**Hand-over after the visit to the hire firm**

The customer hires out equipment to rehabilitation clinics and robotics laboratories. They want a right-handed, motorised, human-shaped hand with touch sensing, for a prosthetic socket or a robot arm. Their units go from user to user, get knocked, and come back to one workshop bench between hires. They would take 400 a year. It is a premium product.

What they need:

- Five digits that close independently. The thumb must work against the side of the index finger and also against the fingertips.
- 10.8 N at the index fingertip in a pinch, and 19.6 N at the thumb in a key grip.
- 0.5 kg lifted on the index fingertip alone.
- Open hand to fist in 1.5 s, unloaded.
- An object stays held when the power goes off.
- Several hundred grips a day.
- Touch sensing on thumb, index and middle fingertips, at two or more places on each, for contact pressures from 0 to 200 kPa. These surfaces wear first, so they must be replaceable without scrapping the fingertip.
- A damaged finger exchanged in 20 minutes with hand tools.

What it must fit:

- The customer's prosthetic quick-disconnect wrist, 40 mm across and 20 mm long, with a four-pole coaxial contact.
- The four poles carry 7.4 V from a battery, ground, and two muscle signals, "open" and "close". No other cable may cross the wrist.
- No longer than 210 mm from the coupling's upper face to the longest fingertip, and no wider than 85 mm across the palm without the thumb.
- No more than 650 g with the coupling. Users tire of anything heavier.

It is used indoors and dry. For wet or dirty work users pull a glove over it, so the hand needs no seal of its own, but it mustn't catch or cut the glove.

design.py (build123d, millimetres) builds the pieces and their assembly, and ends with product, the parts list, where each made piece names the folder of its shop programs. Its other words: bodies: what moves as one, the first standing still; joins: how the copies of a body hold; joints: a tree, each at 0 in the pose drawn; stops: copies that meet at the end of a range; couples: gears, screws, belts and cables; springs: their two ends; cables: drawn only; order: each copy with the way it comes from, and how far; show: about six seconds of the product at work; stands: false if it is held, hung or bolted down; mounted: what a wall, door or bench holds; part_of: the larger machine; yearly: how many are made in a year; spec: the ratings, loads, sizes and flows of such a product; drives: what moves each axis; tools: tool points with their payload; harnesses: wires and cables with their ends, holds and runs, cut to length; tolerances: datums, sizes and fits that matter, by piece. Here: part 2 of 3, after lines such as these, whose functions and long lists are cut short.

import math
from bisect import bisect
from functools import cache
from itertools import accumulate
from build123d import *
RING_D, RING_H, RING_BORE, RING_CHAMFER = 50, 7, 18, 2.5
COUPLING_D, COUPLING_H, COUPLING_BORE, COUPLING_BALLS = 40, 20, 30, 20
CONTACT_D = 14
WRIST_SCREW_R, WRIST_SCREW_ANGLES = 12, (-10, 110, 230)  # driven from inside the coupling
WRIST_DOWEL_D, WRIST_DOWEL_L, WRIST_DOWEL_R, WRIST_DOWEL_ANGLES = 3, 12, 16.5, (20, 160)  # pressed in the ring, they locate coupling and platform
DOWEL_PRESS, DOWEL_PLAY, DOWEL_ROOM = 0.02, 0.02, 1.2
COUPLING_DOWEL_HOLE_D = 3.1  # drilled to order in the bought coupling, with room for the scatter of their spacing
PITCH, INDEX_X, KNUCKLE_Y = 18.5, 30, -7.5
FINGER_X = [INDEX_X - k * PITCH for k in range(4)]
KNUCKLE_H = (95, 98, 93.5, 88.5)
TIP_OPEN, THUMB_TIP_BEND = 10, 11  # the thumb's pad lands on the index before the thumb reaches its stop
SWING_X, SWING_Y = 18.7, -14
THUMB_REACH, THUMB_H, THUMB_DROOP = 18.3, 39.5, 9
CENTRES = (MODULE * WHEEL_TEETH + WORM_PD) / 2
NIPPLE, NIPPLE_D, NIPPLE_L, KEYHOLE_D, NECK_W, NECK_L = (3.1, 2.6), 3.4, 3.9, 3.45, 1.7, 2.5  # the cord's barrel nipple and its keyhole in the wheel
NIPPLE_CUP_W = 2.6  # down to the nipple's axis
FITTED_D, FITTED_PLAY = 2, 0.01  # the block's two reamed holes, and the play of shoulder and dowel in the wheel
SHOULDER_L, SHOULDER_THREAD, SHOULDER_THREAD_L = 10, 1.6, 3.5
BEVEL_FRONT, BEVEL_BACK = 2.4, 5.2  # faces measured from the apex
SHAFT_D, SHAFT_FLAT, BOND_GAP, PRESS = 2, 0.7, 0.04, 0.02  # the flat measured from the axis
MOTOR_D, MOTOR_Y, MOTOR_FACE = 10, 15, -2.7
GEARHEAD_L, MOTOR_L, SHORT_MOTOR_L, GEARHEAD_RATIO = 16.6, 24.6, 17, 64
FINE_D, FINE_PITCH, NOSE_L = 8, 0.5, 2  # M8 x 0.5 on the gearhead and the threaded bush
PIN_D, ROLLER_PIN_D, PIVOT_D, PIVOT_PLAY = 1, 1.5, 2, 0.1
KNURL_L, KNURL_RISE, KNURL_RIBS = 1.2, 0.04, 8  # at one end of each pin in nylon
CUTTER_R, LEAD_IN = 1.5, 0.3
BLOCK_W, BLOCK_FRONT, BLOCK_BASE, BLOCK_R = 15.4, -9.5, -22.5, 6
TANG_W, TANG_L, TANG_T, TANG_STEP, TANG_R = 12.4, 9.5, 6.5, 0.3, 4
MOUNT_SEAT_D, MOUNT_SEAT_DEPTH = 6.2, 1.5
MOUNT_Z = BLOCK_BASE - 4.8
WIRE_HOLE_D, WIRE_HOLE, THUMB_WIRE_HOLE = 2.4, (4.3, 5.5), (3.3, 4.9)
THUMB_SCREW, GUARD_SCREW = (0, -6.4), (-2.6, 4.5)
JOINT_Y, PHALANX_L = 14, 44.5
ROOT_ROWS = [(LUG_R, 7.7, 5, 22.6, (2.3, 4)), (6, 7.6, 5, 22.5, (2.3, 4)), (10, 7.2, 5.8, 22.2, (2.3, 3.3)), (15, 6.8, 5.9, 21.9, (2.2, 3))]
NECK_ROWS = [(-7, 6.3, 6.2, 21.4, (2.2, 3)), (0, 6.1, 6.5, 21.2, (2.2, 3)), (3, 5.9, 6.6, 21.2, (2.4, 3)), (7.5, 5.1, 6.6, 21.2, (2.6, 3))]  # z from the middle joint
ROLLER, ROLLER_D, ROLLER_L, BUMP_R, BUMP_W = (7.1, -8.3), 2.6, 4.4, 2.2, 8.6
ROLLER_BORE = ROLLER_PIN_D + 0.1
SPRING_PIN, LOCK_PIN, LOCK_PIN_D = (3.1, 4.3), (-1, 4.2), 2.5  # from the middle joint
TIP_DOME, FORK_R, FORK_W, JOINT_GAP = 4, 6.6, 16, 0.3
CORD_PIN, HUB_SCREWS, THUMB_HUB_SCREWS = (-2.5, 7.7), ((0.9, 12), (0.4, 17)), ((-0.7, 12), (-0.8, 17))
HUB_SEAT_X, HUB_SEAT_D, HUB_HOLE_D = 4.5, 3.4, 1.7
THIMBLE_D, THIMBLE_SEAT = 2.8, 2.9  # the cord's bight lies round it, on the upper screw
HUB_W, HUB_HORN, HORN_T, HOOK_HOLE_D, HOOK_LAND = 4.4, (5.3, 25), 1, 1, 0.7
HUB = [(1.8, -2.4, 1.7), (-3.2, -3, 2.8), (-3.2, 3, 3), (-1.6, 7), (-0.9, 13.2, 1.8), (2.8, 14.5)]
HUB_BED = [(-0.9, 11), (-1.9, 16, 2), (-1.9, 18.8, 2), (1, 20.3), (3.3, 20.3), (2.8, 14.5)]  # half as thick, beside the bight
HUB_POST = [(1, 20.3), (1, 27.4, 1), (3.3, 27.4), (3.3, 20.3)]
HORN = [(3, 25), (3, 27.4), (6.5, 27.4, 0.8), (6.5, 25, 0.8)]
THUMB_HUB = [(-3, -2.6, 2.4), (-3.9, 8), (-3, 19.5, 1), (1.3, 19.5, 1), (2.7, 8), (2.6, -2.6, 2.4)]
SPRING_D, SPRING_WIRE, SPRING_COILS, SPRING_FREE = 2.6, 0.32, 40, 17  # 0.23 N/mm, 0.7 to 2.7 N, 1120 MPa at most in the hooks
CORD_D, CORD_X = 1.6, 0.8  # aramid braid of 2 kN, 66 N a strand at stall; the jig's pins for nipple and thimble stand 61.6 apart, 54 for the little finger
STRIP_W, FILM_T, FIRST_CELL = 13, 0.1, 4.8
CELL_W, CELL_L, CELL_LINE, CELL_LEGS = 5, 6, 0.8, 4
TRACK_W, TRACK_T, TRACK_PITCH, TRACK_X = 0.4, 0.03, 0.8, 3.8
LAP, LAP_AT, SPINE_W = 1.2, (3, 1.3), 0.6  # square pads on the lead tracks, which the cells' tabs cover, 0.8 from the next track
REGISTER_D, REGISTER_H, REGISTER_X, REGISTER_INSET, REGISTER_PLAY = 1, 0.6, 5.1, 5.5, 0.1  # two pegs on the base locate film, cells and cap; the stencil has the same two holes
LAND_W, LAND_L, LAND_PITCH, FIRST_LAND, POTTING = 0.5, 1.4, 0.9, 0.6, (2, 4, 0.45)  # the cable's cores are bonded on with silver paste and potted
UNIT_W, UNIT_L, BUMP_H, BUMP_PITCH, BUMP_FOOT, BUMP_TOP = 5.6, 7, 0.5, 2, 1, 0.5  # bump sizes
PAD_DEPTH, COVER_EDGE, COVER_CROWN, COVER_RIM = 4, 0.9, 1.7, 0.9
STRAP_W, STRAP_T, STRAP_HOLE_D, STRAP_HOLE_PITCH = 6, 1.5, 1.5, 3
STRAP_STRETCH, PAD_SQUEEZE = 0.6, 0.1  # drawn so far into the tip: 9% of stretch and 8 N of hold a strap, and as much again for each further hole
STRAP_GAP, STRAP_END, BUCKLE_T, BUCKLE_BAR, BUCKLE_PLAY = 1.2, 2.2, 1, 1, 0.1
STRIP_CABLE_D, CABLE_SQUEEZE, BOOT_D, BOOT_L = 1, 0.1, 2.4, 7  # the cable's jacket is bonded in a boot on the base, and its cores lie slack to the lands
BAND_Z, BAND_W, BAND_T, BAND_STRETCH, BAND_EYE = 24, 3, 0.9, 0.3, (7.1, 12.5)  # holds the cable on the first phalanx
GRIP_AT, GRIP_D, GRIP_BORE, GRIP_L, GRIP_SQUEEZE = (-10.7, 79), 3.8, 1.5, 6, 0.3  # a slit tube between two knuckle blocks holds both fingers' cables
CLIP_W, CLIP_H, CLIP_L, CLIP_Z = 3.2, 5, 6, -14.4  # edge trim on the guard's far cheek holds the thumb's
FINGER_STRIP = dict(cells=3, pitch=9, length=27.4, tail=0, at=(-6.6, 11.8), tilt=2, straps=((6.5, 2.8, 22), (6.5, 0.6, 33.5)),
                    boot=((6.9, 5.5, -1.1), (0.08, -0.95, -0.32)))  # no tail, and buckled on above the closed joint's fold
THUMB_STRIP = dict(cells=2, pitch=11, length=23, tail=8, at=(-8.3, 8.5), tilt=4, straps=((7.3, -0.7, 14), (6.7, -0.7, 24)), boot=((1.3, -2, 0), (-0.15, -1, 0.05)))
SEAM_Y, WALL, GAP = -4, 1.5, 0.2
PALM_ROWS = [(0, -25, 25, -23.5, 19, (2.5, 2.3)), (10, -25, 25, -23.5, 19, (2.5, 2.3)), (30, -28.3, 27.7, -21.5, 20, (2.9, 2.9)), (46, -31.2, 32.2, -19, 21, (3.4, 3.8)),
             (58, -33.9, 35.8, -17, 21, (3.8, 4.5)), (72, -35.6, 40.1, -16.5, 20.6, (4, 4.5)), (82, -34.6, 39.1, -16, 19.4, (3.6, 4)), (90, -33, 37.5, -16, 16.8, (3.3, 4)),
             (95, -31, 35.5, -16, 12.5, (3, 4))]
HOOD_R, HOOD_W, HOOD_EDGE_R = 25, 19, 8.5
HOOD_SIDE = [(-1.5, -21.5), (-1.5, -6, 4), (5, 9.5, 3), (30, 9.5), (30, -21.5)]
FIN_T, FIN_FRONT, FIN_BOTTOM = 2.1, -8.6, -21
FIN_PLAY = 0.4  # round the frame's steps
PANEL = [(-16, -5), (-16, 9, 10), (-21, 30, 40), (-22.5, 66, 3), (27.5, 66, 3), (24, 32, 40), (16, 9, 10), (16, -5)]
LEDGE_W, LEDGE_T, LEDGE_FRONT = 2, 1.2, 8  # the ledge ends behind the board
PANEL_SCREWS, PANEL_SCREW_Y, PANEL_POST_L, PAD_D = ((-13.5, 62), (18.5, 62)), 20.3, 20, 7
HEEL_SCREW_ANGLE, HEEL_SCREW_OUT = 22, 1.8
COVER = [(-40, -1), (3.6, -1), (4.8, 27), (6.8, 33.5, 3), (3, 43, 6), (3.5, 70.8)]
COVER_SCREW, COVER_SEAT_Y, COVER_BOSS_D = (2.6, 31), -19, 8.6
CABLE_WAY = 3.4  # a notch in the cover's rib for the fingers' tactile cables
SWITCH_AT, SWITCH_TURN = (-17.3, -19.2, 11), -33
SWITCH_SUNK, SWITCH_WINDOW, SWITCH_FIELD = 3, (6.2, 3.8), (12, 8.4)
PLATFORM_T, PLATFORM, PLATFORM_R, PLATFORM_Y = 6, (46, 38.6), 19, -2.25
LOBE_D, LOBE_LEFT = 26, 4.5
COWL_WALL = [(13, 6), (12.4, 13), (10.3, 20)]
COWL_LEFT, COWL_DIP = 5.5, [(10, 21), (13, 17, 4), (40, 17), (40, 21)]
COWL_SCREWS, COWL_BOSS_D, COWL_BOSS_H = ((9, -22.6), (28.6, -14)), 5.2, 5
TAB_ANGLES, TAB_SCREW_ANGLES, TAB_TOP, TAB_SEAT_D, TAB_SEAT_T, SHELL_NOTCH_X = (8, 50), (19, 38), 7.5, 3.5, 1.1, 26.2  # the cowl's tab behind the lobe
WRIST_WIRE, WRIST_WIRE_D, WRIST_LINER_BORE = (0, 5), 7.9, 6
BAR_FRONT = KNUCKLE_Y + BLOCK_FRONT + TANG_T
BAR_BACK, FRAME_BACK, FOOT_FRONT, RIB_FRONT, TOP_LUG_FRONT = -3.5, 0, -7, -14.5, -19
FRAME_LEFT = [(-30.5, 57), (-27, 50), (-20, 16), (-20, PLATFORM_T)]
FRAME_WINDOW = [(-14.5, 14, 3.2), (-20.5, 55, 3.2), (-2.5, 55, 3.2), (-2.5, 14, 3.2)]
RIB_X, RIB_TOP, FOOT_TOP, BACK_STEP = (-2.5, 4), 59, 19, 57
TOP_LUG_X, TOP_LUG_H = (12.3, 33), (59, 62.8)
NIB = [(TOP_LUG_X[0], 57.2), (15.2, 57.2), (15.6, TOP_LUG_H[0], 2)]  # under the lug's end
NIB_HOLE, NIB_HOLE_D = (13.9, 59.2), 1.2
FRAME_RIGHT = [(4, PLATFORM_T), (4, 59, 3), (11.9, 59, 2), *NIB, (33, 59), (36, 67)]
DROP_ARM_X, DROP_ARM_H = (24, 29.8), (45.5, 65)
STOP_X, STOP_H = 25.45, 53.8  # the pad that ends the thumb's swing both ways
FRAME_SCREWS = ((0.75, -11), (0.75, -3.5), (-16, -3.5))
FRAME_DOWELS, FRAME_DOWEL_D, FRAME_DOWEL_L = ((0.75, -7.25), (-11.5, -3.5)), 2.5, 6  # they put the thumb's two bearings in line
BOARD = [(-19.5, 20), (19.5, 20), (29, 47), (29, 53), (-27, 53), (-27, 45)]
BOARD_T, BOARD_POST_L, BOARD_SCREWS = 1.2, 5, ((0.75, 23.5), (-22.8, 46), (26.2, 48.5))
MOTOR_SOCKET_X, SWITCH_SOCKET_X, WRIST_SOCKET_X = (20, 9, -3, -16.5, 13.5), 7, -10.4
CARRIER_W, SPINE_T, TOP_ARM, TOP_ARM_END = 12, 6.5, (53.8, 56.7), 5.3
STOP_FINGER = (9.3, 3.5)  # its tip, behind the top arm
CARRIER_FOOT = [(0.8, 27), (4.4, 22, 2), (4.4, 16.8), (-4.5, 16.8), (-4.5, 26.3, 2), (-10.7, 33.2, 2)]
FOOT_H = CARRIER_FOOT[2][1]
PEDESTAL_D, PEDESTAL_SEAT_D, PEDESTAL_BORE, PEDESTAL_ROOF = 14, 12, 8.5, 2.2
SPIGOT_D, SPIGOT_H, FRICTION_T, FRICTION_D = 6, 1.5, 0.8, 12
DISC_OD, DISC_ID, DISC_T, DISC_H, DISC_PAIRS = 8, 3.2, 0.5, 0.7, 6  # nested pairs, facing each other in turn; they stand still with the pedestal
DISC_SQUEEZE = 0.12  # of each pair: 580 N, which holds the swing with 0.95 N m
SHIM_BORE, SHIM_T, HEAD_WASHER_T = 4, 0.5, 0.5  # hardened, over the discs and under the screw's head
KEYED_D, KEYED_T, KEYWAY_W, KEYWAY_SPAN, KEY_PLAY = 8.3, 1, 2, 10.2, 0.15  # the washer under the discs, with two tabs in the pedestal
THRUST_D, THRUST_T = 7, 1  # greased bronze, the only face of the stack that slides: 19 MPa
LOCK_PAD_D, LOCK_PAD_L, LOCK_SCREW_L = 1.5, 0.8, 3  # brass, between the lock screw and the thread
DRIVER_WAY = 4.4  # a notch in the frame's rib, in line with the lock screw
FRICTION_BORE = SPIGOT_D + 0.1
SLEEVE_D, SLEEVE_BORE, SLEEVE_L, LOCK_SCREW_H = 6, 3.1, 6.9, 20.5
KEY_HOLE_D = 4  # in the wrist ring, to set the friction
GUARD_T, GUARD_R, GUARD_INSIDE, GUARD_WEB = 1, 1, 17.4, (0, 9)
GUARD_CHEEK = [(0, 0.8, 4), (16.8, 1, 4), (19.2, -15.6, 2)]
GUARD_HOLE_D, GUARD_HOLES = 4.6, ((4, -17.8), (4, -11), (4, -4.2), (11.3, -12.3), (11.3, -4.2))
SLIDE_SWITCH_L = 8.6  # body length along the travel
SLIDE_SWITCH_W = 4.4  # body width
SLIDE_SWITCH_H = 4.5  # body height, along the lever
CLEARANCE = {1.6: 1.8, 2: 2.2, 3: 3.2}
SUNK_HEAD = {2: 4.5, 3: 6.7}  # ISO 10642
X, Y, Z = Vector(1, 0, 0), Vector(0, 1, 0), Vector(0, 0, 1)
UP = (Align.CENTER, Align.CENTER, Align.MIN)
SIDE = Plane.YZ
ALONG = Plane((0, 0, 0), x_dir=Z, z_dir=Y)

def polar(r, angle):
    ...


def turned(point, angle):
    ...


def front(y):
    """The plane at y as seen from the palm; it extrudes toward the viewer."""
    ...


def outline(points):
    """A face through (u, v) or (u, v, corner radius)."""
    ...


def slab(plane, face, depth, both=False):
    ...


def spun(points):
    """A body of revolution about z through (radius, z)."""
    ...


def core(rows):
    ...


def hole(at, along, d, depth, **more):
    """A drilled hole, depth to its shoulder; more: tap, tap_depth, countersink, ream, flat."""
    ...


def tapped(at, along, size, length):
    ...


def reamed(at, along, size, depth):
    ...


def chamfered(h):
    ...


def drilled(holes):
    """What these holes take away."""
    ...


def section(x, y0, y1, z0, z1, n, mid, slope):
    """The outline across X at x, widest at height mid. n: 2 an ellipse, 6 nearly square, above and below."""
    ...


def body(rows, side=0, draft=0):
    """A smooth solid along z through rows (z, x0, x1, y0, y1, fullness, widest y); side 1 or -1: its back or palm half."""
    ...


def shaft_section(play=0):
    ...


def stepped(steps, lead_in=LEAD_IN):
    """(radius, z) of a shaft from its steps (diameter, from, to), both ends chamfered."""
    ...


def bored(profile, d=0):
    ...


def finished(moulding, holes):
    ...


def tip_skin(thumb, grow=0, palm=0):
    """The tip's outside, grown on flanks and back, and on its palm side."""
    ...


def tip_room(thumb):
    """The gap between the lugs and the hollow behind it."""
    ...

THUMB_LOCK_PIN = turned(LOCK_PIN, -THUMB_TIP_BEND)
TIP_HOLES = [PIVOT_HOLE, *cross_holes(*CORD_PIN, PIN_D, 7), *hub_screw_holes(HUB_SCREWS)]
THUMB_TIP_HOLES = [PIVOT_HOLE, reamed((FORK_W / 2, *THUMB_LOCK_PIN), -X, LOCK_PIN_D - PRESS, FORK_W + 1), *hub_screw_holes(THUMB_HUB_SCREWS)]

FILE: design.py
THUMB_HUB_HOLES = [*[reamed((*place, HUB_W / 2), -Z, d + PIVOT_PLAY, HUB_W + 1) for place, d in (((0, 0), PIVOT_D), (THUMB_LOCK_PIN, LOCK_PIN_D))],
                   *[hole((*place, HUB_W / 2), -Z, HUB_HOLE_D, HUB_W + 0.5) for place in THUMB_HUB_SCREWS]]


def tip_outside(thumb):
    with BuildPart() as tip:
        add(tip_skin(thumb))
        with BuildSketch(SIDE):
            add(outline([(-11, 4), (-FORK_R + 1, -1.4), (FORK_R - 1, -1.4), (11, 4), (11, -10), (-11, -10)]))
            Circle(FORK_R, mode=Mode.SUBTRACT)
        extrude(amount=FORK_W, both=True, mode=Mode.SUBTRACT)
        add(drilled([hole((FORK_W / 2, *place), -X, HUB_SEAT_D, FORK_W / 2 - HUB_SEAT_X, flat=True) for place in (THUMB_HUB_SCREWS if thumb else HUB_SCREWS)]), mode=Mode.SUBTRACT)
    return tip.part


def make_fingertip():
    return finished(tip_outside(False) - tip_room(False), TIP_HOLES)


def make_thumb_tip():
    return finished(tip_outside(True) - tip_room(True), THUMB_TIP_HOLES)


def make_joint_hub():
    """The cord runs over its nose, and the bight is dropped over the thimble before the tip goes on; the spring hooks through the thin horn. It lies in the xy plane."""
    with BuildPart() as hub:
        for points in (HUB, HUB_POST):
            extrude(outline(points), amount=HUB_W / 2, both=True)
        extrude(outline(HUB_BED), amount=-HUB_W / 2)
        extrude(outline(HORN), amount=HORN_T / 2, both=True)
        hook = (HUB_HORN[0], HUB_HORN[1] + HOOK_LAND + HOOK_HOLE_D / 2)
        for place, d in (((0, 0), PIVOT_D), *zip(HUB_SCREWS, (HUB_HOLE_D, THIMBLE_SEAT)), (hook, HOOK_HOLE_D)):
            with Locations(place):
                Hole(d / 2)
    return hub.part


def make_thumb_hub():
    """Screwed into the tip like a finger's hub, it backs the middle of the pivot and of the lock pin. It lies in the xy plane."""
    with BuildPart() as hub:
        extrude(outline(THUMB_HUB), amount=HUB_W / 2, both=True)
        add(drilled(THUMB_HUB_HOLES), mode=Mode.SUBTRACT)
    return hub.part


NIPPLE_PROFILE = [(NIPPLE_D / 2, -NIPPLE_L / 2), (NIPPLE_D / 2, NIPPLE_L / 2)]
THIMBLE_PROFILE = [(THIMBLE_D / 2, -HUB_W / 2), (THIMBLE_D / 2, HUB_W / 2)]


def make_cord_nipple():
    """On the length jig both ends of the pre-stretched cord pass its slot, and are broomed and potted with epoxy in its cup; the loop is then proved at 260 N."""
    with BuildPart() as nipple:
        add(bored(NIPPLE_PROFILE))
        with BuildSketch(Plane.XZ):
            SlotCenterToCenter(2 * CORD_X, CORD_D, rotation=90)
        extrude(amount=NIPPLE_D, both=True, mode=Mode.SUBTRACT)
        with BuildSketch(Plane.XZ):
            RectangleRounded(NIPPLE_CUP_W, 2 * CORD_X + CORD_D, CORD_D / 2)
        extrude(amount=NIPPLE_D, mode=Mode.SUBTRACT)
    return nipple.part


def make_cord_thimble():
    return bored(THIMBLE_PROFILE, HUB_HOLE_D)


ROLLER_PROFILE = [(ROLLER_D / 2, -ROLLER_L / 2), (ROLLER_D / 2, ROLLER_L / 2)]
LOCK_PIN_PROFILE = stepped([(LOCK_PIN_D, -FORK_W / 2, FORK_W / 2)], 0.3)  # the knurl at its outer end is drawn plain
SPRING_HOOK = turned(SPRING_PIN, -TIP_OPEN)


def make_cord_roller():
    return bored(ROLLER_PROFILE, ROLLER_BORE)


def make_lock_pin():
    return bored(LOCK_PIN_PROFILE)


SPRING_L = round(math.dist(SPRING_HOOK, HUB_HORN) - PIN_D / 2 - 0.1, 1)


def make_return_spring():
    return bored([(SPRING_D / 2, 0), (SPRING_D / 2, SPRING_L)], SPRING_D - 2 * SPRING_WIRE)


# ======== Tactile strips

def cell_places(strip):
    return [FIRST_CELL + k * strip["pitch"] for k in range(strip["cells"])]


def tail_edges(strip):
    return TRACK_X - 2.25 * TRACK_PITCH, TRACK_X + (strip["cells"] + 0.25) * TRACK_PITCH


def strip_place(strip):
    return Pos(0, *strip["at"]) * Rot(90 - strip["tilt"], 0, 0)


def strip_outline(strip):
    half, length, (inner, outer) = STRIP_W / 2, strip["length"], tail_edges(strip)
    tail = [(inner, 0, 0.5), (inner, -strip["tail"]), (outer, -strip["tail"]), (outer, 0, 0.5)] if strip["tail"] else []
    return outline([(-half, 0), *tail, (half, 0), (half, length), (-half, length)])


def unit_room(bumps):
    """The hollow over one cell, with trapezoid bumps across it."""
    with BuildPart() as room:
        Box(UNIT_W, UNIT_L, BUMP_H, align=UP)
        with BuildSketch(SIDE):
            with GridLocations(BUMP_PITCH, 0, bumps, 1):
                Polygon((-BUMP_TOP / 2, 0), (BUMP_TOP / 2, 0), (BUMP_FOOT / 2, BUMP_H), (-BUMP_FOOT / 2, BUMP_H), align=None)
        extrude(amount=UNIT_W, both=True, mode=Mode.SUBTRACT)
    return room.part


def register_places(strip):
    return [(-REGISTER_X, y) for y in (REGISTER_INSET, strip["length"] - REGISTER_INSET)]


def boot_plane(strip):
    return Plane(strip["boot"][0], z_dir=strip["boot"][1])


def strip_core(thumb):
    return strip_place(THUMB_STRIP if thumb else FINGER_STRIP).inverse() * tip_skin(thumb, -STRAP_STRETCH, -PAD_SQUEEZE)


def strap(thumb, seat):
    """Still solid inside. Its two ends turn out through the buckle; the long one, over the tip's back, has a row of holes."""
    x, y, z = seat
    grow, ends = STRAP_T - STRAP_STRETCH, 2 * STRAP_T + STRAP_GAP
    rim = (tip_skin(thumb) & Face.make_rect(2 * FORK_W, 2 * FORK_W, Plane.XY.offset(z))).edges().sort_by(Axis.Y)[-1]
    with BuildPart() as part:
        add(tip_skin(thumb, grow, grow) & core([(z + way * STRAP_W / 2, FORK_W, -FORK_W, FORK_W) for way in (-1, 1)]))
        with Locations((x + STRAP_END, y, z)):
            Box(x, ends, STRAP_W, align=(Align.MAX, Align.CENTER, Align.CENTER))
            Box(x, STRAP_GAP, STRAP_W, align=(Align.MAX, Align.CENTER, Align.CENTER), mode=Mode.SUBTRACT)
        count = int(rim.length / STRAP_HOLE_PITCH) - 1
        spots = [0.5 + (k - (count - 1) / 2) * STRAP_HOLE_PITCH / rim.length for k in range(count)]
        with Locations(Plane((x + BUCKLE_T / 2, y, z), z_dir=Y), *[Plane(rim @ t, z_dir=(rim % t).cross(Z)) for t in spots]):
            Cylinder(STRAP_HOLE_D / 2, ends + 0.2, mode=Mode.SUBTRACT)
    return part.part


def sensor_base_outside(thumb):
    """A pad that follows the digit, with two open straps, two register pegs and the cable's boot."""
    strip = THUMB_STRIP if thumb else FINGER_STRIP
    with BuildPart() as base:
        extrude(strip_outline(strip), amount=-PAD_DEPTH)
        for seat in strip["straps"]:
            add(strip_place(strip).inverse() * strap(thumb, seat))
        with Locations(boot_plane(strip).offset(-BOOT_D)):
            Cylinder(BOOT_D / 2, BOOT_D + BOOT_L, align=UP)
        with Locations(boot_plane(strip)):
            Cylinder(STRIP_CABLE_D / 2, 2 * BOOT_L, align=UP, mode=Mode.SUBTRACT)
        with Locations(boot_plane(strip).origin - Z * STRIP_CABLE_D * 0.6):
            Cylinder(0.7 * STRIP_CABLE_D, PAD_DEPTH, align=UP, mode=Mode.SUBTRACT)
        extrude(strip_outline(strip), amount=PAD_DEPTH, mode=Mode.SUBTRACT)
        for y in cell_places(strip):
            add(Pos(0, y) * Rot(0, 180, 0) * unit_room(3), mode=Mode.SUBTRACT)
        with Locations(*register_places(strip)):
            Cylinder(REGISTER_D / 2, REGISTER_H, align=UP)
    return base.part


@cache
def sensor_base(thumb):
    with BuildPart() as base:
        add(sensor_base_outside(thumb))
        add(strip_core(thumb), mode=Mode.SUBTRACT)
    return base.part


def make_strap_buckle():
    """One prong keeps it on the strap's short end; the long end is drawn through and hooked on the other."""
    window = (2 * (STRAP_T + BUCKLE_PLAY) + STRAP_GAP, STRAP_W + 2 * BUCKLE_PLAY)
    with BuildPart() as buckle:
        with BuildSketch():
            RectangleRounded(window[0] + 2 * BUCKLE_BAR, window[1] + 2 * BUCKLE_BAR, BUCKLE_BAR)
            Rectangle(*window, mode=Mode.SUBTRACT)
            Rectangle(window[0], BUCKLE_BAR)
            Rectangle(STRAP_GAP, STRAP_W, mode=Mode.SUBTRACT)
        extrude(amount=BUCKLE_T)
    return buckle.part


def make_cable_band():
    """Stretched over the first phalanx; it is lifted to lay the cable in its groove."""
    _, w, y0, y1, n = ROOT_ROWS[-1]
    _, neck_w, neck_y0, neck_y1, _ = NECK_ROWS[0]
    w, y0, y1 = (w + neck_w) / 2, (y0 + neck_y0) / 2, (y1 + neck_y1) / 2
    outside, inside = (Face(ALONG * Wire(section(0, -w - grow, w + grow, y0 - grow, y1 + grow, n, JOINT_Y, 0)[0])) for grow in (BAND_T - BAND_STRETCH, -BAND_STRETCH))
    with BuildPart() as band:
        with BuildSketch():
            add(outside)
            with Locations(BAND_EYE):
                Circle(STRIP_CABLE_D / 2 + BAND_T)
            add(inside, mode=Mode.SUBTRACT)
            SlotCenterPoint((BAND_EYE[0] - 1, BAND_EYE[1]), BAND_EYE, STRIP_CABLE_D - CABLE_SQUEEZE, mode=Mode.SUBTRACT)
        extrude(amount=BAND_W / 2, both=True)
    return band.part


def sensor_cap(strip):
    """Its rim is bonded to the film, and its roof holds the cells' tabs down on the tracks."""
    half, length = STRIP_W / 2, strip["length"]
    with BuildPart() as cap:
        with BuildSketch(Plane.XZ):
            with BuildLine():
                Polyline((-half, COVER_EDGE), (-half, 0), (half, 0), (half, COVER_EDGE))
                ThreePointArc((half, COVER_EDGE), (0, COVER_CROWN), (-half, COVER_EDGE))
            make_face()
        extrude(amount=length, dir=Y)
        Box(STRIP_W - 2 * COVER_RIM, 2 * (length - COVER_RIM), TRACK_T + FILM_T, align=UP, mode=Mode.SUBTRACT)
        with Locations(*[(0, y, TRACK_T + FILM_T) for y in cell_places(strip)]):
            add(unit_room(2), mode=Mode.SUBTRACT)
        with Locations(*[(way * x, y) for x, y in register_places(strip) for way in (1, -1)]):
            Cylinder((REGISTER_D + REGISTER_PLAY) / 2, REGISTER_H, align=UP, mode=Mode.SUBTRACT)
        if not strip["tail"]:
            with GridLocations(STRIP_W - POTTING[0], 0, 2, 1):
                Box(*POTTING, align=(Align.CENTER, Align.MIN, Align.MIN), mode=Mode.SUBTRACT)
    return cap.part


def track(strip, lane, way, pads):
    """From its pads along a way of corners to its land."""
    x, y = TRACK_X + (lane - 1) * TRACK_PITCH, FIRST_LAND + lane * LAND_PITCH
    land = (x, 0.1 + LAND_L - strip["tail"]) if strip["tail"] else ((STRIP_W - LAND_L) / 2 - 0.1, y)
    corners = [*way, (x, y), land]
    with BuildSketch() as sketch:
        for (x0, y0), (x1, y1) in zip([*pads, *corners], [*pads, *corners][1:]):
            with Locations(((x0 + x1) / 2, (y0 + y1) / 2)):
                Rectangle(abs(x1 - x0) + TRACK_W, abs(y1 - y0) + TRACK_W)
        for pad in pads:
            with Locations(pad):
                Rectangle(LAP, LAP)
        with Locations(land):
            Rectangle(*((LAND_W, 2 * LAND_L) if strip["tail"] else (LAND_L, LAND_W)))
    return sketch.sketch


def tracks(strip):
    """The common return, and a lead for each cell."""
    laps = [y + LAP_AT[1] for y in cell_places(strip)]
    return [track(strip, 0, [(-TRACK_X, laps[-1] + LAP / 2), (-TRACK_X, FIRST_LAND)], []),
            *[track(strip, k + 1, [(TRACK_X + k * TRACK_PITCH, y)], [(LAP_AT[0], y)]) for k, y in enumerate(laps)]]


def film_outline(strip):
    with BuildSketch() as sketch:
        add(strip_outline(strip))
        with Locations(*register_places(strip)):
            Circle(REGISTER_D / 2, mode=Mode.SUBTRACT)
    return sketch.sketch


def sensor_film(strip):
    """All tracks of a strip are stencil-printed on it in one stroke, in silver-filled silicone."""
    with BuildPart() as film:
        extrude(film_outline(strip), amount=FILM_T)
        for printed in tracks(strip):
            extrude(printed, amount=FILM_T + TRACK_T)
    return film.part


def sensing_cells(strip):
    """Serpentines of graphene-filled silicone; a spine along the return track makes a strip's cells one piece"""
    step, places = (CELL_W - CELL_LINE) / (CELL_LEGS - 1), cell_places(strip)
    leg, inner = CELL_L - step - CELL_LINE, CELL_W / 2 - CELL_LINE
    with BuildSketch() as turn:
        Circle((step + CELL_LINE) / 2)
        Circle((step - CELL_LINE) / 2, mode=Mode.SUBTRACT)
        Rectangle(CELL_W, CELL_L, align=(Align.CENTER, Align.MIN), mode=Mode.SUBTRACT)
    with BuildSketch() as cell:
        with GridLocations(step, 0, CELL_LEGS, 1):
            Rectangle(CELL_LINE, leg)
        for k in range(CELL_LEGS - 1):
            with Locations(((k + 1 - CELL_LEGS / 2) * step, -(-1) ** k * leg / 2)):
                add(turn.sketch, rotation=180 * k)
        for way, end in ((1, LAP_AT[0] + LAP / 2), (-1, TRACK_X)):
            with Locations((way * (inner + end) / 2, LAP_AT[1])):
                Rectangle(end - inner, LAP)
    with BuildPart() as cells:
        with BuildSketch():
            with Locations(*[(0, y) for y in places]):
                add(cell.sketch)
            with Locations((-TRACK_X, (places[0] + places[-1]) / 2 + LAP_AT[1])):
                Rectangle(SPINE_W, places[-1] - places[0] + LAP)
        extrude(amount=FILM_T)
    return cells.part


def make_finger_sensor_base():
    return sensor_base(False)


def make_index_sensor_base():
    return mirror(sensor_base(False), SIDE)


def make_thumb_sensor_base():
    return sensor_base(True)


def make_finger_sensor_cap():
    return sensor_cap(FINGER_STRIP)


def make_thumb_sensor_cap():
    return sensor_cap(THUMB_STRIP)


def make_finger_sensor_film():
    return sensor_film(FINGER_STRIP)


def make_index_sensor_film():
    return mirror(sensor_film(FINGER_STRIP), SIDE)


def make_thumb_sensor_film():
    return sensor_film(THUMB_STRIP)

def make_finger_sensing_cells():
    return sensing_cells(FINGER_STRIP)


def make_thumb_sensing_cells():
    return sensing_cells(THUMB_STRIP)


# ======== Chassis

SEATS = [h + BLOCK_BASE for h in KNUCKLE_H]
FRAME_FRONT_HOLES = [tapped((x, BAR_FRONT, h + MOUNT_Z), Y, 3, 8.2) for x, h in zip(FINGER_X, KNUCKLE_H)] + [tapped((COVER_SCREW[0], RIB_FRONT, COVER_SCREW[1]), Y, 3, 6.5)]
NIB_HOLES = [hole((NIB_HOLE[0], TOP_LUG_FRONT, NIB_HOLE[1]), Y, NIB_HOLE_D, 3)]
FRAME_BACK_HOLES = [tapped((x, FRAME_BACK, h), -Y, 2, 4.4) for x, h in BOARD_SCREWS] + [tapped((x, BAR_BACK, h), -Y, 2, 3.8) for x, h in PANEL_SCREWS]
FRAME_END_HOLES = [*[tapped((x, y, PLATFORM_T), Z, 3, 6.8) for x, y in FRAME_SCREWS], reamed((SWING_X, SWING_Y, TOP_LUG_H[1]), -Z, SLEEVE_D, 6.5),
                   *[chamfered(reamed((x, y, PLATFORM_T), Z, FRAME_DOWEL_D + DOWEL_PLAY, FRAME_DOWEL_L / 2 + DOWEL_ROOM)) for x, y in FRAME_DOWELS]]


def frame_outline():
    """Two posts on a foot, and a bar with a step for each knuckle block."""
    steps = [(FRAME_RIGHT[-1][0], SEATS[0])]
    for k in range(3):
        rising = SEATS[k + 1] > SEATS[k]
        x = FINGER_X[k] - PITCH / 2 + (-1 if rising else 1)
        steps += [(x, SEATS[k], 2), (x, SEATS[k + 1])] if rising else [(x, SEATS[k]), (x, SEATS[k + 1], 2)]
    with BuildSketch() as sketch:
        add(outline([*FRAME_RIGHT, *steps, (FRAME_LEFT[0][0], SEATS[3]), *FRAME_LEFT]))
        add(frame_rib())
        add(outline(FRAME_WINDOW), mode=Mode.SUBTRACT)
    return sketch.sketch


def frame_rib():
    (left, right), (x, h) = RIB_X, COVER_SCREW
    return outline([(left, PLATFORM_T), (right, PLATFORM_T), (right, h - 5, 4), (x + 3.2, h, 4), (right, h + 5, 4), (right, RIB_TOP), (left, RIB_TOP, 5)])


def top_lug():
    (left, right), (low, high) = TOP_LUG_X, TOP_LUG_H
    return outline([*NIB, (right, low), (right, high), (left, high)])


def drop_arm():
    (left, right), (low, high) = DROP_ARM_X, DROP_ARM_H
    return outline([(left, low, 2), (right, low, 2), (right, high, 2), (left, high, 2)])


def swing_stop():
    left, right, top = STOP_X, DROP_ARM_X[1], TOP_LUG_H[0]
    return outline([(left, STOP_H), (right, STOP_H), (right, top, 2), (right + 2.2, top), (right + 2.2, top + 1), (left - 2.2, top + 1), (left - 2.2, top), (left, top, 2)])


def make_palm_frame():
    with BuildPart() as frame:
        extrude(front(FRAME_BACK) * frame_outline(), amount=FRAME_BACK - BAR_FRONT)
        with Locations((0, BAR_BACK, BACK_STEP)):
            Box(100, 10, 30, align=(Align.CENTER, Align.MIN, Align.MIN), mode=Mode.SUBTRACT)
        with Locations((RIB_X[0], FOOT_FRONT, FOOT_TOP)):  # room for the switch
            Box(30, 10, 30, align=Align.MAX, mode=Mode.SUBTRACT)
        extrude(front(BAR_FRONT) * frame_rib(), amount=BAR_FRONT - RIB_FRONT)
        with Locations((0, SWING_Y, LOCK_SCREW_H)):
            Box(4 * RIB_X[1], DRIVER_WAY, DRIVER_WAY, mode=Mode.SUBTRACT)
        extrude(front(BAR_FRONT) * top_lug(), amount=BAR_FRONT - TOP_LUG_FRONT)
        extrude(front(FRAME_BACK) * drop_arm(), amount=FRAME_BACK - BAR_BACK)
        extrude(front(BAR_BACK) * swing_stop(), amount=BAR_BACK - SWING_Y - CARRIER_W / 2)
        add(drilled(FRAME_FRONT_HOLES + NIB_HOLES + FRAME_BACK_HOLES + FRAME_END_HOLES), mode=Mode.SUBTRACT)
    return frame.part


WRIST_SCREWS = [polar(WRIST_SCREW_R, a) for a in WRIST_SCREW_ANGLES]
WRIST_DOWELS, WRIST_DOWEL_OUT = [polar(WRIST_DOWEL_R, a) for a in WRIST_DOWEL_ANGLES], (WRIST_DOWEL_L - RING_H) / 2
HEEL_WAYS = [Vector(*polar(1, 90 - way * HEEL_SCREW_ANGLE)) for way in (1, -1)]
HEEL_SCREWS = [Vector(math.copysign(PLATFORM[0] / 2 - PLATFORM_R, out.X), PLATFORM_Y + PLATFORM[1] / 2 - PLATFORM_R, PLATFORM_T / 2) + out * PLATFORM_R for out in HEEL_WAYS]
PLATFORM_TOP_HOLES = [*[reamed((x, y, PLATFORM_T), -Z, FRAME_DOWEL_D - DOWEL_PRESS, FRAME_DOWEL_L / 2 + 0.7) for x, y in FRAME_DOWELS],
                      chamfered(hole((*WRIST_WIRE, PLATFORM_T), -Z, WRIST_WIRE_D, PLATFORM_T + 0.5)), chamfered(reamed((SWING_X, SWING_Y, PLATFORM_T), -Z, PEDESTAL_SEAT_D, PLATFORM_T + 1.5))]
PLATFORM_UNDER_HOLES = [*[hole((x, y, 0), Z, CLEARANCE[size], PLATFORM_T + 0.5, countersink=SUNK_HEAD[size]) for size, places in ((3, FRAME_SCREWS), (2, COWL_SCREWS)) for x, y in places],
                        *[tapped((x, y, 0), Z, 3, PLATFORM_T + 1) for x, y in WRIST_SCREWS],
                        *[chamfered(reamed((x, y, 0), Z, WRIST_DOWEL_D + DOWEL_PLAY, WRIST_DOWEL_OUT + DOWEL_ROOM)) for x, y in WRIST_DOWELS]]
TAB_WAYS = [Vector(*polar(1, a)) for a in TAB_SCREW_ANGLES]
TAB_SCREWS = [Vector(SWING_X, SWING_Y, PLATFORM_T / 2) + out * LOBE_D / 2 for out in TAB_WAYS]
PLATFORM_EDGE_HOLES = [tapped(at, -out, 2, 5) for at, out in zip(HEEL_SCREWS, HEEL_WAYS)] + [tapped(at, -out, 1.6, 4.4) for at, out in zip(TAB_SCREWS, TAB_WAYS)]


def platform_outline():
    with BuildSketch() as sketch:
        with Locations((SWING_X, SWING_Y)):
            Circle(LOBE_D / 2)
            Rectangle(SWING_X - LOBE_LEFT, LOBE_D, align=(Align.MAX, Align.CENTER))
        with Locations((0, SEAM_Y - 2)):
            Rectangle(2 * SHELL_NOTCH_X, LOBE_D, align=(Align.CENTER, Align.MIN), mode=Mode.SUBTRACT)
        with Locations((0, PLATFORM_Y)):
            RectangleRounded(*PLATFORM, PLATFORM_R)
        offset(amount=CUTTER_R)
        offset(amount=-CUTTER_R - 0.5)  # inside corners take the cutter's radius
        offset(amount=0.5)
    return sketch.sketch


def make_wrist_platform():
    with BuildPart() as platform:
        extrude(platform_outline(), amount=PLATFORM_T)
        add(drilled(PLATFORM_TOP_HOLES + PLATFORM_UNDER_HOLES + PLATFORM_EDGE_HOLES), mode=Mode.SUBTRACT)
    return platform.part


RING_PROFILE = [(RING_D / 2 - 0.5, -RING_H), (RING_D / 2, -RING_H + 0.5), (RING_D / 2, -RING_CHAMFER), (RING_D / 2 - RING_CHAMFER, 0)]
RING_HOLES = [hole((x, y, 0), -Z, CLEARANCE[3], RING_H) for x, y in WRIST_SCREWS] + [reamed((x, y, 0), -Z, WRIST_DOWEL_D - DOWEL_PRESS, RING_H + 1) for x, y in WRIST_DOWELS]
KEY_NOTCH = [(SWING_X, SWING_Y), (1.3 * SWING_X, 1.3 * SWING_Y)]


def make_wrist_ring():
    with BuildPart() as ring:
        add(bored(RING_PROFILE, RING_BORE))
        add(drilled(RING_HOLES), mode=Mode.SUBTRACT)
        with BuildSketch():
            SlotCenterPoint(KEY_NOTCH[1], KEY_NOTCH[0], KEY_HOLE_D)
        extrude(amount=-RING_H, mode=Mode.SUBTRACT)
    return ring.part


# ======== Thumb swing

THUMB_SEAT = Pos(THUMB_REACH, 0, THUMB_H) * Rot(0, 90 + THUMB_DROOP, 0) * Rot(0, 0, -90)
SPINE_BACK = BLOCK_BASE - SPINE_T


def at(place, *point):
    return (place * Pos(*point)).position


def heading(place, direction):
    return at(place, *direction) - place.position


def on_seat(y, z):
    """A point of the thumb block in the carrier's side view."""
    point = at(THUMB_SEAT, 0, y, z)
    return point.X, point.Z


SEAT_HOLES = [hole(at(THUMB_SEAT, *place, SPINE_BACK), heading(THUMB_SEAT, Z), d, SPINE_T + 0.3, **more) for place, d, more in (
    (THUMB_SCREW, CLEARANCE[3], dict(countersink=SUNK_HEAD[3])), (GUARD_SCREW, CLEARANCE[2], dict(countersink=SUNK_HEAD[2])), (THUMB_WIRE_HOLE, WIRE_HOLE_D, {}))]
FOOT_HOLES = [hole((0, 0, FOOT_H), Z, SPIGOT_D, SPIGOT_H + 0.2, flat=True), tapped((0, 0, FOOT_H), Z, 3, 6.7)]
CARRIER_HOLES = [tapped((0, 0, TOP_ARM[1]), -Z, 3, 4), tapped((CARRIER_FOOT[3][0], 0, LOCK_SCREW_H), X, 2, 3.9)]


def carrier_side():
    low, high = TOP_ARM
    lean = math.tan(math.radians(THUMB_DROOP))
    (seat_x, seat_h), (back_x, back_h) = on_seat(0, BLOCK_BASE), on_seat(0, SPINE_BACK)
    recess = BLOCK_BASE - GUARD_T
    return outline([(STOP_FINGER[0], high), (STOP_FINGER[0], low), (seat_x + (low - seat_h) * lean, low, CUTTER_R), on_seat(-2.5, BLOCK_BASE), (*on_seat(-0.9, recess), CUTTER_R),
                    (*on_seat(10.6, recess), CUTTER_R), *CARRIER_FOOT, (*on_seat(8, SPINE_BACK), 2), (back_x + (high - back_h) * lean, high, 1)])


def make_thumb_carrier():
    with BuildPart() as carrier:
        extrude(Plane.XZ * carrier_side(), amount=CARRIER_W / 2, both=True)
        with BuildSketch(Plane.XY.offset(TOP_ARM[0])):
            add(outline([(TOP_ARM_END, -CARRIER_W), (TOP_ARM_END, 0, 3.2), STOP_FINGER, (STOP_FINGER[0], -CARRIER_W)]))
        extrude(amount=TOP_ARM[1] - TOP_ARM[0], mode=Mode.SUBTRACT)
        add(drilled(SEAT_HOLES + FOOT_HOLES + CARRIER_HOLES), mode=Mode.SUBTRACT)
    return carrier.part


def guard_cheek():
    root = BLOCK_BASE + GUARD_R
    with BuildSketch() as cheek:
        add(outline([(GUARD_WEB[0], root), *GUARD_CHEEK, (GUARD_WEB[1], root)]))
        with Locations(*GUARD_HOLES):
            Circle(GUARD_HOLE_D / 2, mode=Mode.SUBTRACT)
    return cheek.sketch


GUARD_WEB_HOLES = ((GUARD_SCREW, CLEARANCE[2]), (THUMB_WIRE_HOLE, WIRE_HOLE_D + 0.5))


def make_thumb_guard():
    """A U of sheet that keeps the glove out of the thumb's knuckle."""
    half, root = GUARD_INSIDE / 2, BLOCK_BASE + GUARD_R
    with BuildPart() as guard:
        with BuildSketch(front(GUARD_WEB[1])):
            RectangleRounded(GUARD_INSIDE + 2 * GUARD_T, 2 * (GUARD_T - BLOCK_BASE), GUARD_R + GUARD_T)
            RectangleRounded(GUARD_INSIDE, -2 * BLOCK_BASE, GUARD_R, mode=Mode.SUBTRACT)
            with Locations((0, root)):
                Rectangle(60, 60, align=(Align.CENTER, Align.MIN), mode=Mode.SUBTRACT)
        extrude(amount=GUARD_WEB[1] - GUARD_WEB[0])
        for x in (half, -half - GUARD_T):
            add(slab(SIDE.offset(x), guard_cheek(), GUARD_T))
        for place, d in GUARD_WEB_HOLES:
            with Locations((*place, BLOCK_BASE)):
                Hole(d / 2, 2 * GUARD_T)
    return guard.part


PEDESTAL_TOP = FOOT_H - FRICTION_T
SPRING_SEAT_H = PEDESTAL_TOP - PEDESTAL_ROOF
KEYED_TOP = SPRING_SEAT_H - SHIM_T - DISC_PAIRS * (DISC_H + DISC_T - DISC_SQUEEZE)
KEYWAY_TOP, THRUST_H = KEYED_TOP + 0.6, KEYED_TOP - KEYED_T - THRUST_T
PEDESTAL = stepped([(PEDESTAL_SEAT_D + 2 * PRESS, 0.5, PLATFORM_T), (PEDESTAL_D, PLATFORM_T, PEDESTAL_TOP), (SPIGOT_D - 0.06, PEDESTAL_TOP, FOOT_H + SPIGOT_H)])
SLEEVE = stepped([(SLEEVE_D - 0.05, 0, SLEEVE_L)])
FRICTION_WASHER = [(FRICTION_D / 2, 0), (FRICTION_D / 2, FRICTION_T)]
THRUST_WASHER = [(THRUST_D / 2, 0), (THRUST_D / 2, THRUST_T)]
LOCK_PAD = [(LOCK_PAD_D / 2, 0), (LOCK_PAD_D / 2, LOCK_PAD_L)]


def make_thumb_pedestal():
    with BuildPart() as pedestal:
        add(bored(PEDESTAL, CLEARANCE[3]))
        Cylinder(PEDESTAL_BORE / 2, SPRING_SEAT_H, align=UP, mode=Mode.SUBTRACT)
        with BuildSketch():
            SlotOverall(KEYWAY_SPAN, KEYWAY_W)
        extrude(amount=KEYWAY_TOP, mode=Mode.SUBTRACT)
    return pedestal.part


def make_keyed_washer():
    """Keeps the screw's turning off the disc springs."""
    with BuildPart() as washer:
        with BuildSketch():
            Circle(KEYED_D / 2)
            SlotOverall(KEYWAY_SPAN - 2 * KEY_PLAY, KEYWAY_W - KEY_PLAY)
            Circle(DISC_ID / 2, mode=Mode.SUBTRACT)
        extrude(amount=KEYED_T)
    return washer.part


def make_thrust_washer():
    return bored(THRUST_WASHER, CLEARANCE[3])


def make_lock_pad():
    return bored(LOCK_PAD)


def make_pivot_sleeve():
    return bored(SLEEVE, SLEEVE_BORE)


def make_friction_washer():
    return bored(FRICTION_WASHER, FRICTION_BORE)


# ======== Covers

@cache
def palm_body(side, wall=0):
    """The back (1) or palm (-1) half of the hand's outside; with a wall, the room in it."""
    rows = []
    for k, (h, x0, x1, y0, y1, n) in enumerate(PALM_ROWS):
        a, b = PALM_ROWS[max(k - 1, 0)], PALM_ROWS[min(k + 1, len(PALM_ROWS) - 1)]
        thick = [wall * math.hypot(1, (b[i] - a[i]) / (b[0] - a[0])) for i in range(1, 5)]
        h -= wall * (k in (0, len(PALM_ROWS) - 1))
        rows.append((h, x0 + thick[0], x1 - thick[1], y0 + thick[2], y1 - thick[3], n, SEAM_Y - side * wall / 3))
    return body(rows, side)


def hood(k, wall=0):
    """A round hood about one knuckle, or the room that the gear cap sweeps in it."""
    with BuildPart() as part:
        Cylinder(HOOD_R - wall, HOOD_W - 2 * wall, rotation=(0, 90, -90))
        fillet(part.edges().filter_by(GeomType.CIRCLE), HOOD_EDGE_R - wall)
        if wall:
            Box(HOOD_W - 2 * wall, 22, 1 - BLOCK_BASE, align=(Align.CENTER, Align.CENTER, Align.MAX))
        else:
            add(slab(SIDE, outline(HOOD_SIDE), 2 * HOOD_W, both=True), mode=Mode.INTERSECT)
    return Pos(FINGER_X[k], KNUCKLE_Y, KNUCKLE_H[k]) * part.part


def panel_zone(grow, y=0):
    with BuildSketch() as sketch:
        add(outline(PANEL))
        offset(amount=grow)
    return slab(front(30), sketch.sketch, 30 - y)


PANEL_HOLES = [hole((x, PANEL_SCREW_Y, h), -Y, 2.4, 5, countersink=SUNK_HEAD[2]) for x, h in PANEL_SCREWS]
HEEL_HOLES = [hole(place + out * HEEL_SCREW_OUT, -out, 2.4, 3, countersink=SUNK_HEAD[2]) for place, out in zip(HEEL_SCREWS, HEEL_WAYS)]
PAD_Y = (BAR_BACK + PANEL_POST_L, BAR_BACK + PANEL_POST_L + WALL)


def make_back_shell():
    """Back of the hand, with four knuckle hoods, fins between the blocks and a ledge for the panel."""
    with BuildPart() as ribs:
        add(panel_zone(LEDGE_W, LEDGE_FRONT))
        add(panel_zone(-LEDGE_W), mode=Mode.SUBTRACT)
        Box(100, 100, 2 * PLATFORM_T + 4, mode=Mode.SUBTRACT)
        with Locations((WRIST_SOCKET_X, 0, BOARD[0][1] - 1)):  # room for the wrist's plug
            Box(30, 100, 11, align=UP, mode=Mode.SUBTRACT)
        add(palm_body(1, WALL + GAP + LEDGE_T), mode=Mode.SUBTRACT)
    with BuildPart() as shell:
        add(palm_body(1))
        for k in range(4):
            add(hood(k))
        room = palm_body(1, WALL) - ribs.part
        for k in range(3):
            low = min(KNUCKLE_H[k:k + 2])
            room -= Pos(FINGER_X[k] - PITCH / 2, 0, low) * core([(z, FIN_T / 2, FIN_FRONT, 30) for z in (FIN_BOTTOM + 3 * (k == 2), 10)])
        add(room, mode=Mode.SUBTRACT)
        for k in range(4):
            add(hood(k, WALL), mode=Mode.SUBTRACT)
        with BuildSketch(front(BAR_BACK + FIN_PLAY)):
            add(frame_outline())
            offset(amount=FIN_PLAY)
        extrude(amount=BAR_BACK - BAR_FRONT, mode=Mode.SUBTRACT)
        for x, h in PANEL_SCREWS:
            with BuildSketch(front(PAD_Y[0])):
                with Locations((x, h + 1.5)):
                    SlotCenterToCenter(3, PAD_D, rotation=90)
            extrude(amount=-2.2 * WALL)
            add(drilled([hole((x, 25, h), -Y, PAD_D + 0.4, 25 - PAD_Y[1], flat=True), hole((x, 25, h), -Y, 2.4, 10)]), mode=Mode.SUBTRACT)
        add(panel_zone(GAP / 2) - palm_body(1, WALL + GAP), mode=Mode.SUBTRACT)
    return shell.part


def make_back_panel():
    with BuildPart() as pads:
        for x, h in PANEL_SCREWS:
            with Locations(Plane((x, PAD_Y[1], h), z_dir=Y)):
                Cylinder(PAD_D / 2 - GAP, 5, align=UP)
        for place, out in zip(HEEL_SCREWS, HEEL_WAYS):
            with Locations(Plane(place, z_dir=out)):
                Cylinder(PLATFORM_T / 2 - 0.3, 5, align=UP)
    with BuildPart() as panel:
        add(palm_body(1) & panel_zone(-GAP / 2))
        add(palm_body(1, WALL) - pads.part, mode=Mode.SUBTRACT)
        add(drilled(PANEL_HOLES + HEEL_HOLES), mode=Mode.SUBTRACT)
    return panel.part


SWITCH_FACE = Pos(*SWITCH_AT) * Rot(0, 0, SWITCH_TURN) * Rot(90, 0, 0)


def cover_outline():
    """The palm cover seen from the front; its upper edge runs round two tangs."""
    ring, little, half = FINGER_X[2], FINGER_X[3], TANG_W / 2 + GAP
    top, low = [s - GAP for s in SEATS], [s - TANG_L - GAP for s in SEATS]
    return outline([*COVER, (ring + half, top[2]), (ring + half, low[2]), (ring - half, low[2]), (ring - half, top[3]), (little + half, top[3]), (little + half, low[3]), (COVER[0][0], low[3])])


def make_palm_cover():
    x, h = COVER_SCREW
    length, width, height = SLIDE_SWITCH_L, SLIDE_SWITCH_W, SLIDE_SWITCH_H
    with BuildPart() as bosses:
        with Locations(Plane((x, RIB_FRONT, h), z_dir=-Y)):
            Cylinder(COVER_BOSS_D / 2, 10, align=UP)
        with Locations(SWITCH_FACE * Pos(0, 0, -SWITCH_SUNK - height + 1)):
            Box(length + 2.4, width + 2.4, 10, align=UP)
        with Locations((COVER[-1][0] - 2, BAR_FRONT, RIB_TOP + CABLE_WAY), (COVER[-1][0] - 2, BAR_FRONT - CABLE_WAY, RIB_TOP + GAP)):  # a rib behind the tongue beside the ring finger
            Box(2 * WALL, 10, 20, align=(Align.CENTER, Align.MAX, Align.MIN))
    with BuildPart() as seam:
        with BuildSketch(Plane(SWITCH_FACE)):
            Rectangle(*SWITCH_FIELD)
            offset(amount=-0.5, mode=Mode.SUBTRACT)
        extrude(amount=3, both=True)
        add(palm_body(-1, 0.35), mode=Mode.SUBTRACT)
    with BuildPart() as cover:
        add(palm_body(-1) & slab(front(0), cover_outline(), 30))
        add(palm_body(-1, WALL) - bosses.part, mode=Mode.SUBTRACT)
        add(seam.part, mode=Mode.SUBTRACT)
        add(drilled([hole((x, -25, h), Y, MOUNT_SEAT_D, 25 + COVER_SEAT_Y, flat=True), hole((x, -25, h), Y, 3.4, 12)]), mode=Mode.SUBTRACT)
        with Locations(SWITCH_FACE * Pos(0, 0, -SWITCH_SUNK)):
            Box(length + GAP, width + GAP, height, align=(Align.CENTER, Align.CENTER, Align.MAX), mode=Mode.SUBTRACT)
            Box(*SWITCH_WINDOW, height, align=UP, mode=Mode.SUBTRACT)
    return cover.part


def cowl_body(wall=0):
    (foot, low), _, (lip, high) = arc = [(r - wall, h) for r, h in COWL_WALL]
    with BuildSketch() as side:
        with BuildLine():
            ThreePointArc(*arc)
            Polyline((lip, high), (0, high), (0, low), (foot, low))
        make_face()
    plane = Plane((SWING_X, SWING_Y, 0), x_dir=-Y, z_dir=-X)
    with BuildPart() as part:
        revolve(plane * side.sketch, Axis(plane.origin, Z), 180)
        extrude(plane * side.sketch, amount=SWING_X - COWL_LEFT - wall, dir=-X)
    return part.part


def make_thumb_cowl():
    with BuildPart() as bosses:
        with Locations(*[(x, y, PLATFORM_T) for x, y in COWL_SCREWS]):
            Cylinder(COWL_BOSS_D / 2, COWL_BOSS_H, align=UP)
    with BuildPart() as cowl:
        add(cowl_body())
        add(cowl_body(WALL) - bosses.part, mode=Mode.SUBTRACT)
        with BuildSketch():
            add(outline([(0, SWING_Y - 6), (SWING_X - 5, SWING_Y - 6), (SWING_X - 5, SEAM_Y - 2), (40, SEAM_Y - 2), (40, 10), (0, 10)]))
        extrude(amount=30, mode=Mode.SUBTRACT)
        add(slab(front(0), outline(COWL_DIP), 30), mode=Mode.SUBTRACT)
        r, (start, end) = LOBE_D / 2, TAB_ANGLES
        with BuildSketch(Plane(Pos(SWING_X, SWING_Y) * Rot(0, 0, start) * Rot(90, 0, 0))):
            add(outline([(r, GAP), (r + 2, GAP, 0.5), (r + 2, TAB_TOP, 1), (r - 1, TAB_TOP), (r - 1, PLATFORM_T + GAP), (r, PLATFORM_T + GAP)]))
        revolve(axis=Axis((SWING_X, SWING_Y, 0), Z), revolution_arc=end - start)
        for place, out in zip(TAB_SCREWS, TAB_WAYS):
            add(drilled([hole(place + out * TAB_SEAT_T, out, TAB_SEAT_D, 2, flat=True), hole(place - out, out, CLEARANCE[1.6], 3)]), mode=Mode.SUBTRACT)
        add(drilled([hole((x, y, PLATFORM_T), Z, 3, COWL_BOSS_H, flat=True) for x, y in COWL_SCREWS]), mode=Mode.SUBTRACT)
    return cowl.part


def make_control_board():
    """Seen from the back of the hand."""
    with BuildPart() as board:
        with BuildSketch():
            add(outline([(-x, h) for x, h in BOARD]))
            with Locations(*[(-x, h) for x, h in BOARD_SCREWS]):
                Circle(CLEARANCE[2] / 2, mode=Mode.SUBTRACT)
        extrude(amount=BOARD_T)
    return board.part


# ======== Bought parts

def screw(d, length, head, key=0, sunk=0, star=0):
    """head: (radius, z) from the shank round to the top; key: a hexagon socket, star: a hexalobular one, else a cross recess."""
    top = head[-1][1]
    with BuildPart() as part:
        add(spun([(0, -length), (0.38 * d, -length), (d / 2, 0.12 * d - length), (d / 2, -sunk), *head, (0, top)]))
        with BuildSketch(Plane.XY.offset(top)):
            if key:
                RegularPolygon(key / 2, 6, major_radius=False)
            elif star:
                Circle(star / 2)
                with PolarLocations(0.54 * star, 6):
                    Circle(0.18 * star, mode=Mode.SUBTRACT)
            else:
                Rectangle(d, 0.25 * d)
                Rectangle(0.25 * d, d)
        extrude(amount=-0.4 * d, mode=Mode.SUBTRACT)
    return part.part


def pan_screw(d, length):  # ISO 7045
    return screw(d, length, [(d, 0), (d, 0.8 * d, 0.45 * d)])


def button_screw(length):  # ISO 7380, M3, with a T10 socket
    return screw(3, length, [(2.85, 0), (2.85, 0.3), (2.3, 1.15, 2), (1.5, 1.65)], star=2.8)


def cap_screw(d, length):  # ISO 4762
    head, key = {1.6: (3, 1.5), 3: (5.5, 2.5)}[d]
    return screw(d, length, [(head / 2, 0), (head / 2, d, 0.1 * d)], key=key)


def shoulder_screw():
    r = (FITTED_D - FITTED_PLAY) / 2
    return screw(SHOULDER_THREAD, SHOULDER_L + SHOULDER_THREAD_L, [(r, -SHOULDER_L), (r, 0), (FITTED_D, 0), (FITTED_D, 1.6, 0.7)], key=1.5, sunk=SHOULDER_L)


def sunk_screw(d, length):  # ISO 10642
    return screw(d, length, [(1.12 * d - 0.02, 0)], key=0.65 * d, sunk=0.62 * d - 0.02)


def hex_bolt(length):  # ISO 4017, M3
    with BuildPart() as bolt:
        add(spun([(0, -length), (1.15, -length), (1.5, 0.35 - length), (1.5, 0), (3.2, 0), (3.2, 1.65), (2.7, 2), (0, 2)]))
        with BuildSketch():
            RegularPolygon(5.5 / 2, 6, major_radius=False)
        extrude(amount=length, both=True, mode=Mode.INTERSECT)
    return bolt.part


def pin(d, length):
    return bored(stepped([(d, 0, length)], 0.1 * d))


def knurled_pin(d, length):
    with BuildPart() as part:
        add(pin(d, length))
        with BuildSketch(Plane.XY.offset(length - KNURL_L)):
            Polygon(*[polar(d / 2 + (-1) ** k * KNURL_RISE, k * 180 / KNURL_RIBS) for k in range(2 * KNURL_RIBS)], align=None)
        extrude(amount=KNURL_L - 0.15 * d)
    return part.part


def liner(seat, bore, length):
    """Silicone tube, as squeezed in its hole."""
    return bored([(seat / 2 + PRESS, 0), (seat / 2 + PRESS, length)], bore)


def cable_grip():
    """Slit silicone tube, as squeezed between two blocks."""
    width, core_d = PITCH - BLOCK_W + GRIP_SQUEEZE, STRIP_CABLE_D - CABLE_SQUEEZE
    with BuildPart() as grip:
        with BuildSketch():
            SlotOverall(2 * GRIP_D - width, width, rotation=90)
            SlotCenterToCenter(STRIP_CABLE_D, core_d, mode=Mode.SUBTRACT)
            Rectangle(CABLE_SQUEEZE, GRIP_D, align=(Align.CENTER, Align.MIN), mode=Mode.SUBTRACT)
        extrude(amount=GRIP_L / 2, both=True)
    return grip.part


def edge_clip():
    """The cable lies in the bottom of the U, and one leg is wedged between guard and block."""
    with BuildPart() as clip:
        with BuildSketch():
            Circle(CLIP_W / 2)
            Rectangle(CLIP_W, CLIP_H - CLIP_W / 2, align=(Align.CENTER, Align.MIN))
            SlotCenterPoint((0, CLIP_H), (0, 0), STRIP_CABLE_D - CABLE_SQUEEZE, mode=Mode.SUBTRACT)
        extrude(amount=CLIP_L / 2, both=True)
    return clip.part


def washer(bore, d, t):
    return bored([(d / 2, 0), (d / 2, t)], bore)


POST_STUD, POST_THREAD = 3, {BOARD_POST_L: 4, PANEL_POST_L: 6}  # M2 standoffs


def standoff(length):
    with BuildPart() as post:
        with BuildSketch():
            RegularPolygon(2, 6, major_radius=False)
        extrude(amount=length)
        Cylinder(1, POST_STUD, align=(Align.CENTER, Align.CENTER, Align.MAX))
        with Locations((0, 0, length)):
            Hole(1, POST_THREAD[length], mode=Mode.SUBTRACT)
    return post.part


def disc_spring():
    rise = DISC_H - DISC_T
    return spun([(DISC_OD / 2, 0), (DISC_OD / 2, DISC_T), (DISC_ID / 2, DISC_H), (DISC_ID / 2, rise)])


MOTOR_TAG, MOTOR_TAG_H = (0.6, 14.2), 1.6


def motor_end(length):
    return MOTOR_FACE + GEARHEAD_L + length


def gearmotor(length):
    r, joint, end = MOTOR_D / 2, MOTOR_FACE + GEARHEAD_L, motor_end(length)
    with BuildPart() as motor:
        add(spun([(SHAFT_D / 2 + 0.03, 2), (SHAFT_D / 2 + 0.03, MOTOR_FACE - NOSE_L), (FINE_D / 2, MOTOR_FACE - NOSE_L), (FINE_D / 2, MOTOR_FACE), (r, MOTOR_FACE), (r, joint - 0.2),
                  (r - 0.2, joint), (r, joint + 0.2), (r, end - 0.5), (r - 0.5, end), (0, end), (0, 2)]))
        with Locations((MOTOR_TAG[0] - 0.7, MOTOR_TAG[1] - MOTOR_Y + 1, end)):
            Cylinder(1.2, MOTOR_TAG_H, align=UP)
    return motor.part


def gearmotor_shaft():
    with BuildPart() as shaft:
        add(bored([(SHAFT_D / 2, BEVEL_BACK - CENTRES), (SHAFT_D / 2, 2)]))
        add(slab(Plane.XY.offset(BEVEL_BACK - CENTRES), shaft_section(), BEVEL_FRONT - BEVEL_BACK))
        add(bored(stepped([(SHAFT_D + 0.1, BEVEL_FRONT - CENTRES, 3)], 0.45)), mode=Mode.INTERSECT)
    return shaft.part


COUPLING_FLOOR = -RING_H - 7.5
COUPLING_HOLES = [*[hole((x, y, -RING_H), -Z, CLEARANCE[3], 8) for x, y in WRIST_SCREWS],
                  *[chamfered(hole((x, y, -RING_H), -Z, COUPLING_DOWEL_HOLE_D, WRIST_DOWEL_OUT + DOWEL_ROOM)) for x, y in WRIST_DOWELS]]


def wrist_coupling():
    r, low = COUPLING_D / 2, -RING_H - COUPLING_H
    with BuildPart() as coupling:
        add(spun([(CONTACT_D / 2, -RING_H), (r, -RING_H), (r, low + 13), (r - 0.6, low + 13), (r - 0.6, low + 12), (r, low + 12), (r, low + 8), (r - 0.5, low + 8), (r - 0.5, low + 0.8),
                  (r - 1.3, low), (COUPLING_BORE / 2, low), (COUPLING_BORE / 2, COUPLING_FLOOR), (CONTACT_D / 2, COUPLING_FLOOR)]))
        with Locations((0, 0, low + 4.5)):
            with PolarLocations(r - 1.7, COUPLING_BALLS, 180 / COUPLING_BALLS):
                Sphere(2, rotation=(0, 0, 180))
        add(drilled(COUPLING_HOLES), mode=Mode.SUBTRACT)
    return coupling.part


def wrist_contact():
    low = -RING_H - COUPLING_H + 2
    return spun([(0, -RING_H), (CONTACT_D / 2, -RING_H), (CONTACT_D / 2, low), (4, low), (4, low + 5), (3, low + 5), (3, low + 10), (2, low + 10), (2, low + 14), (0, low + 14)])
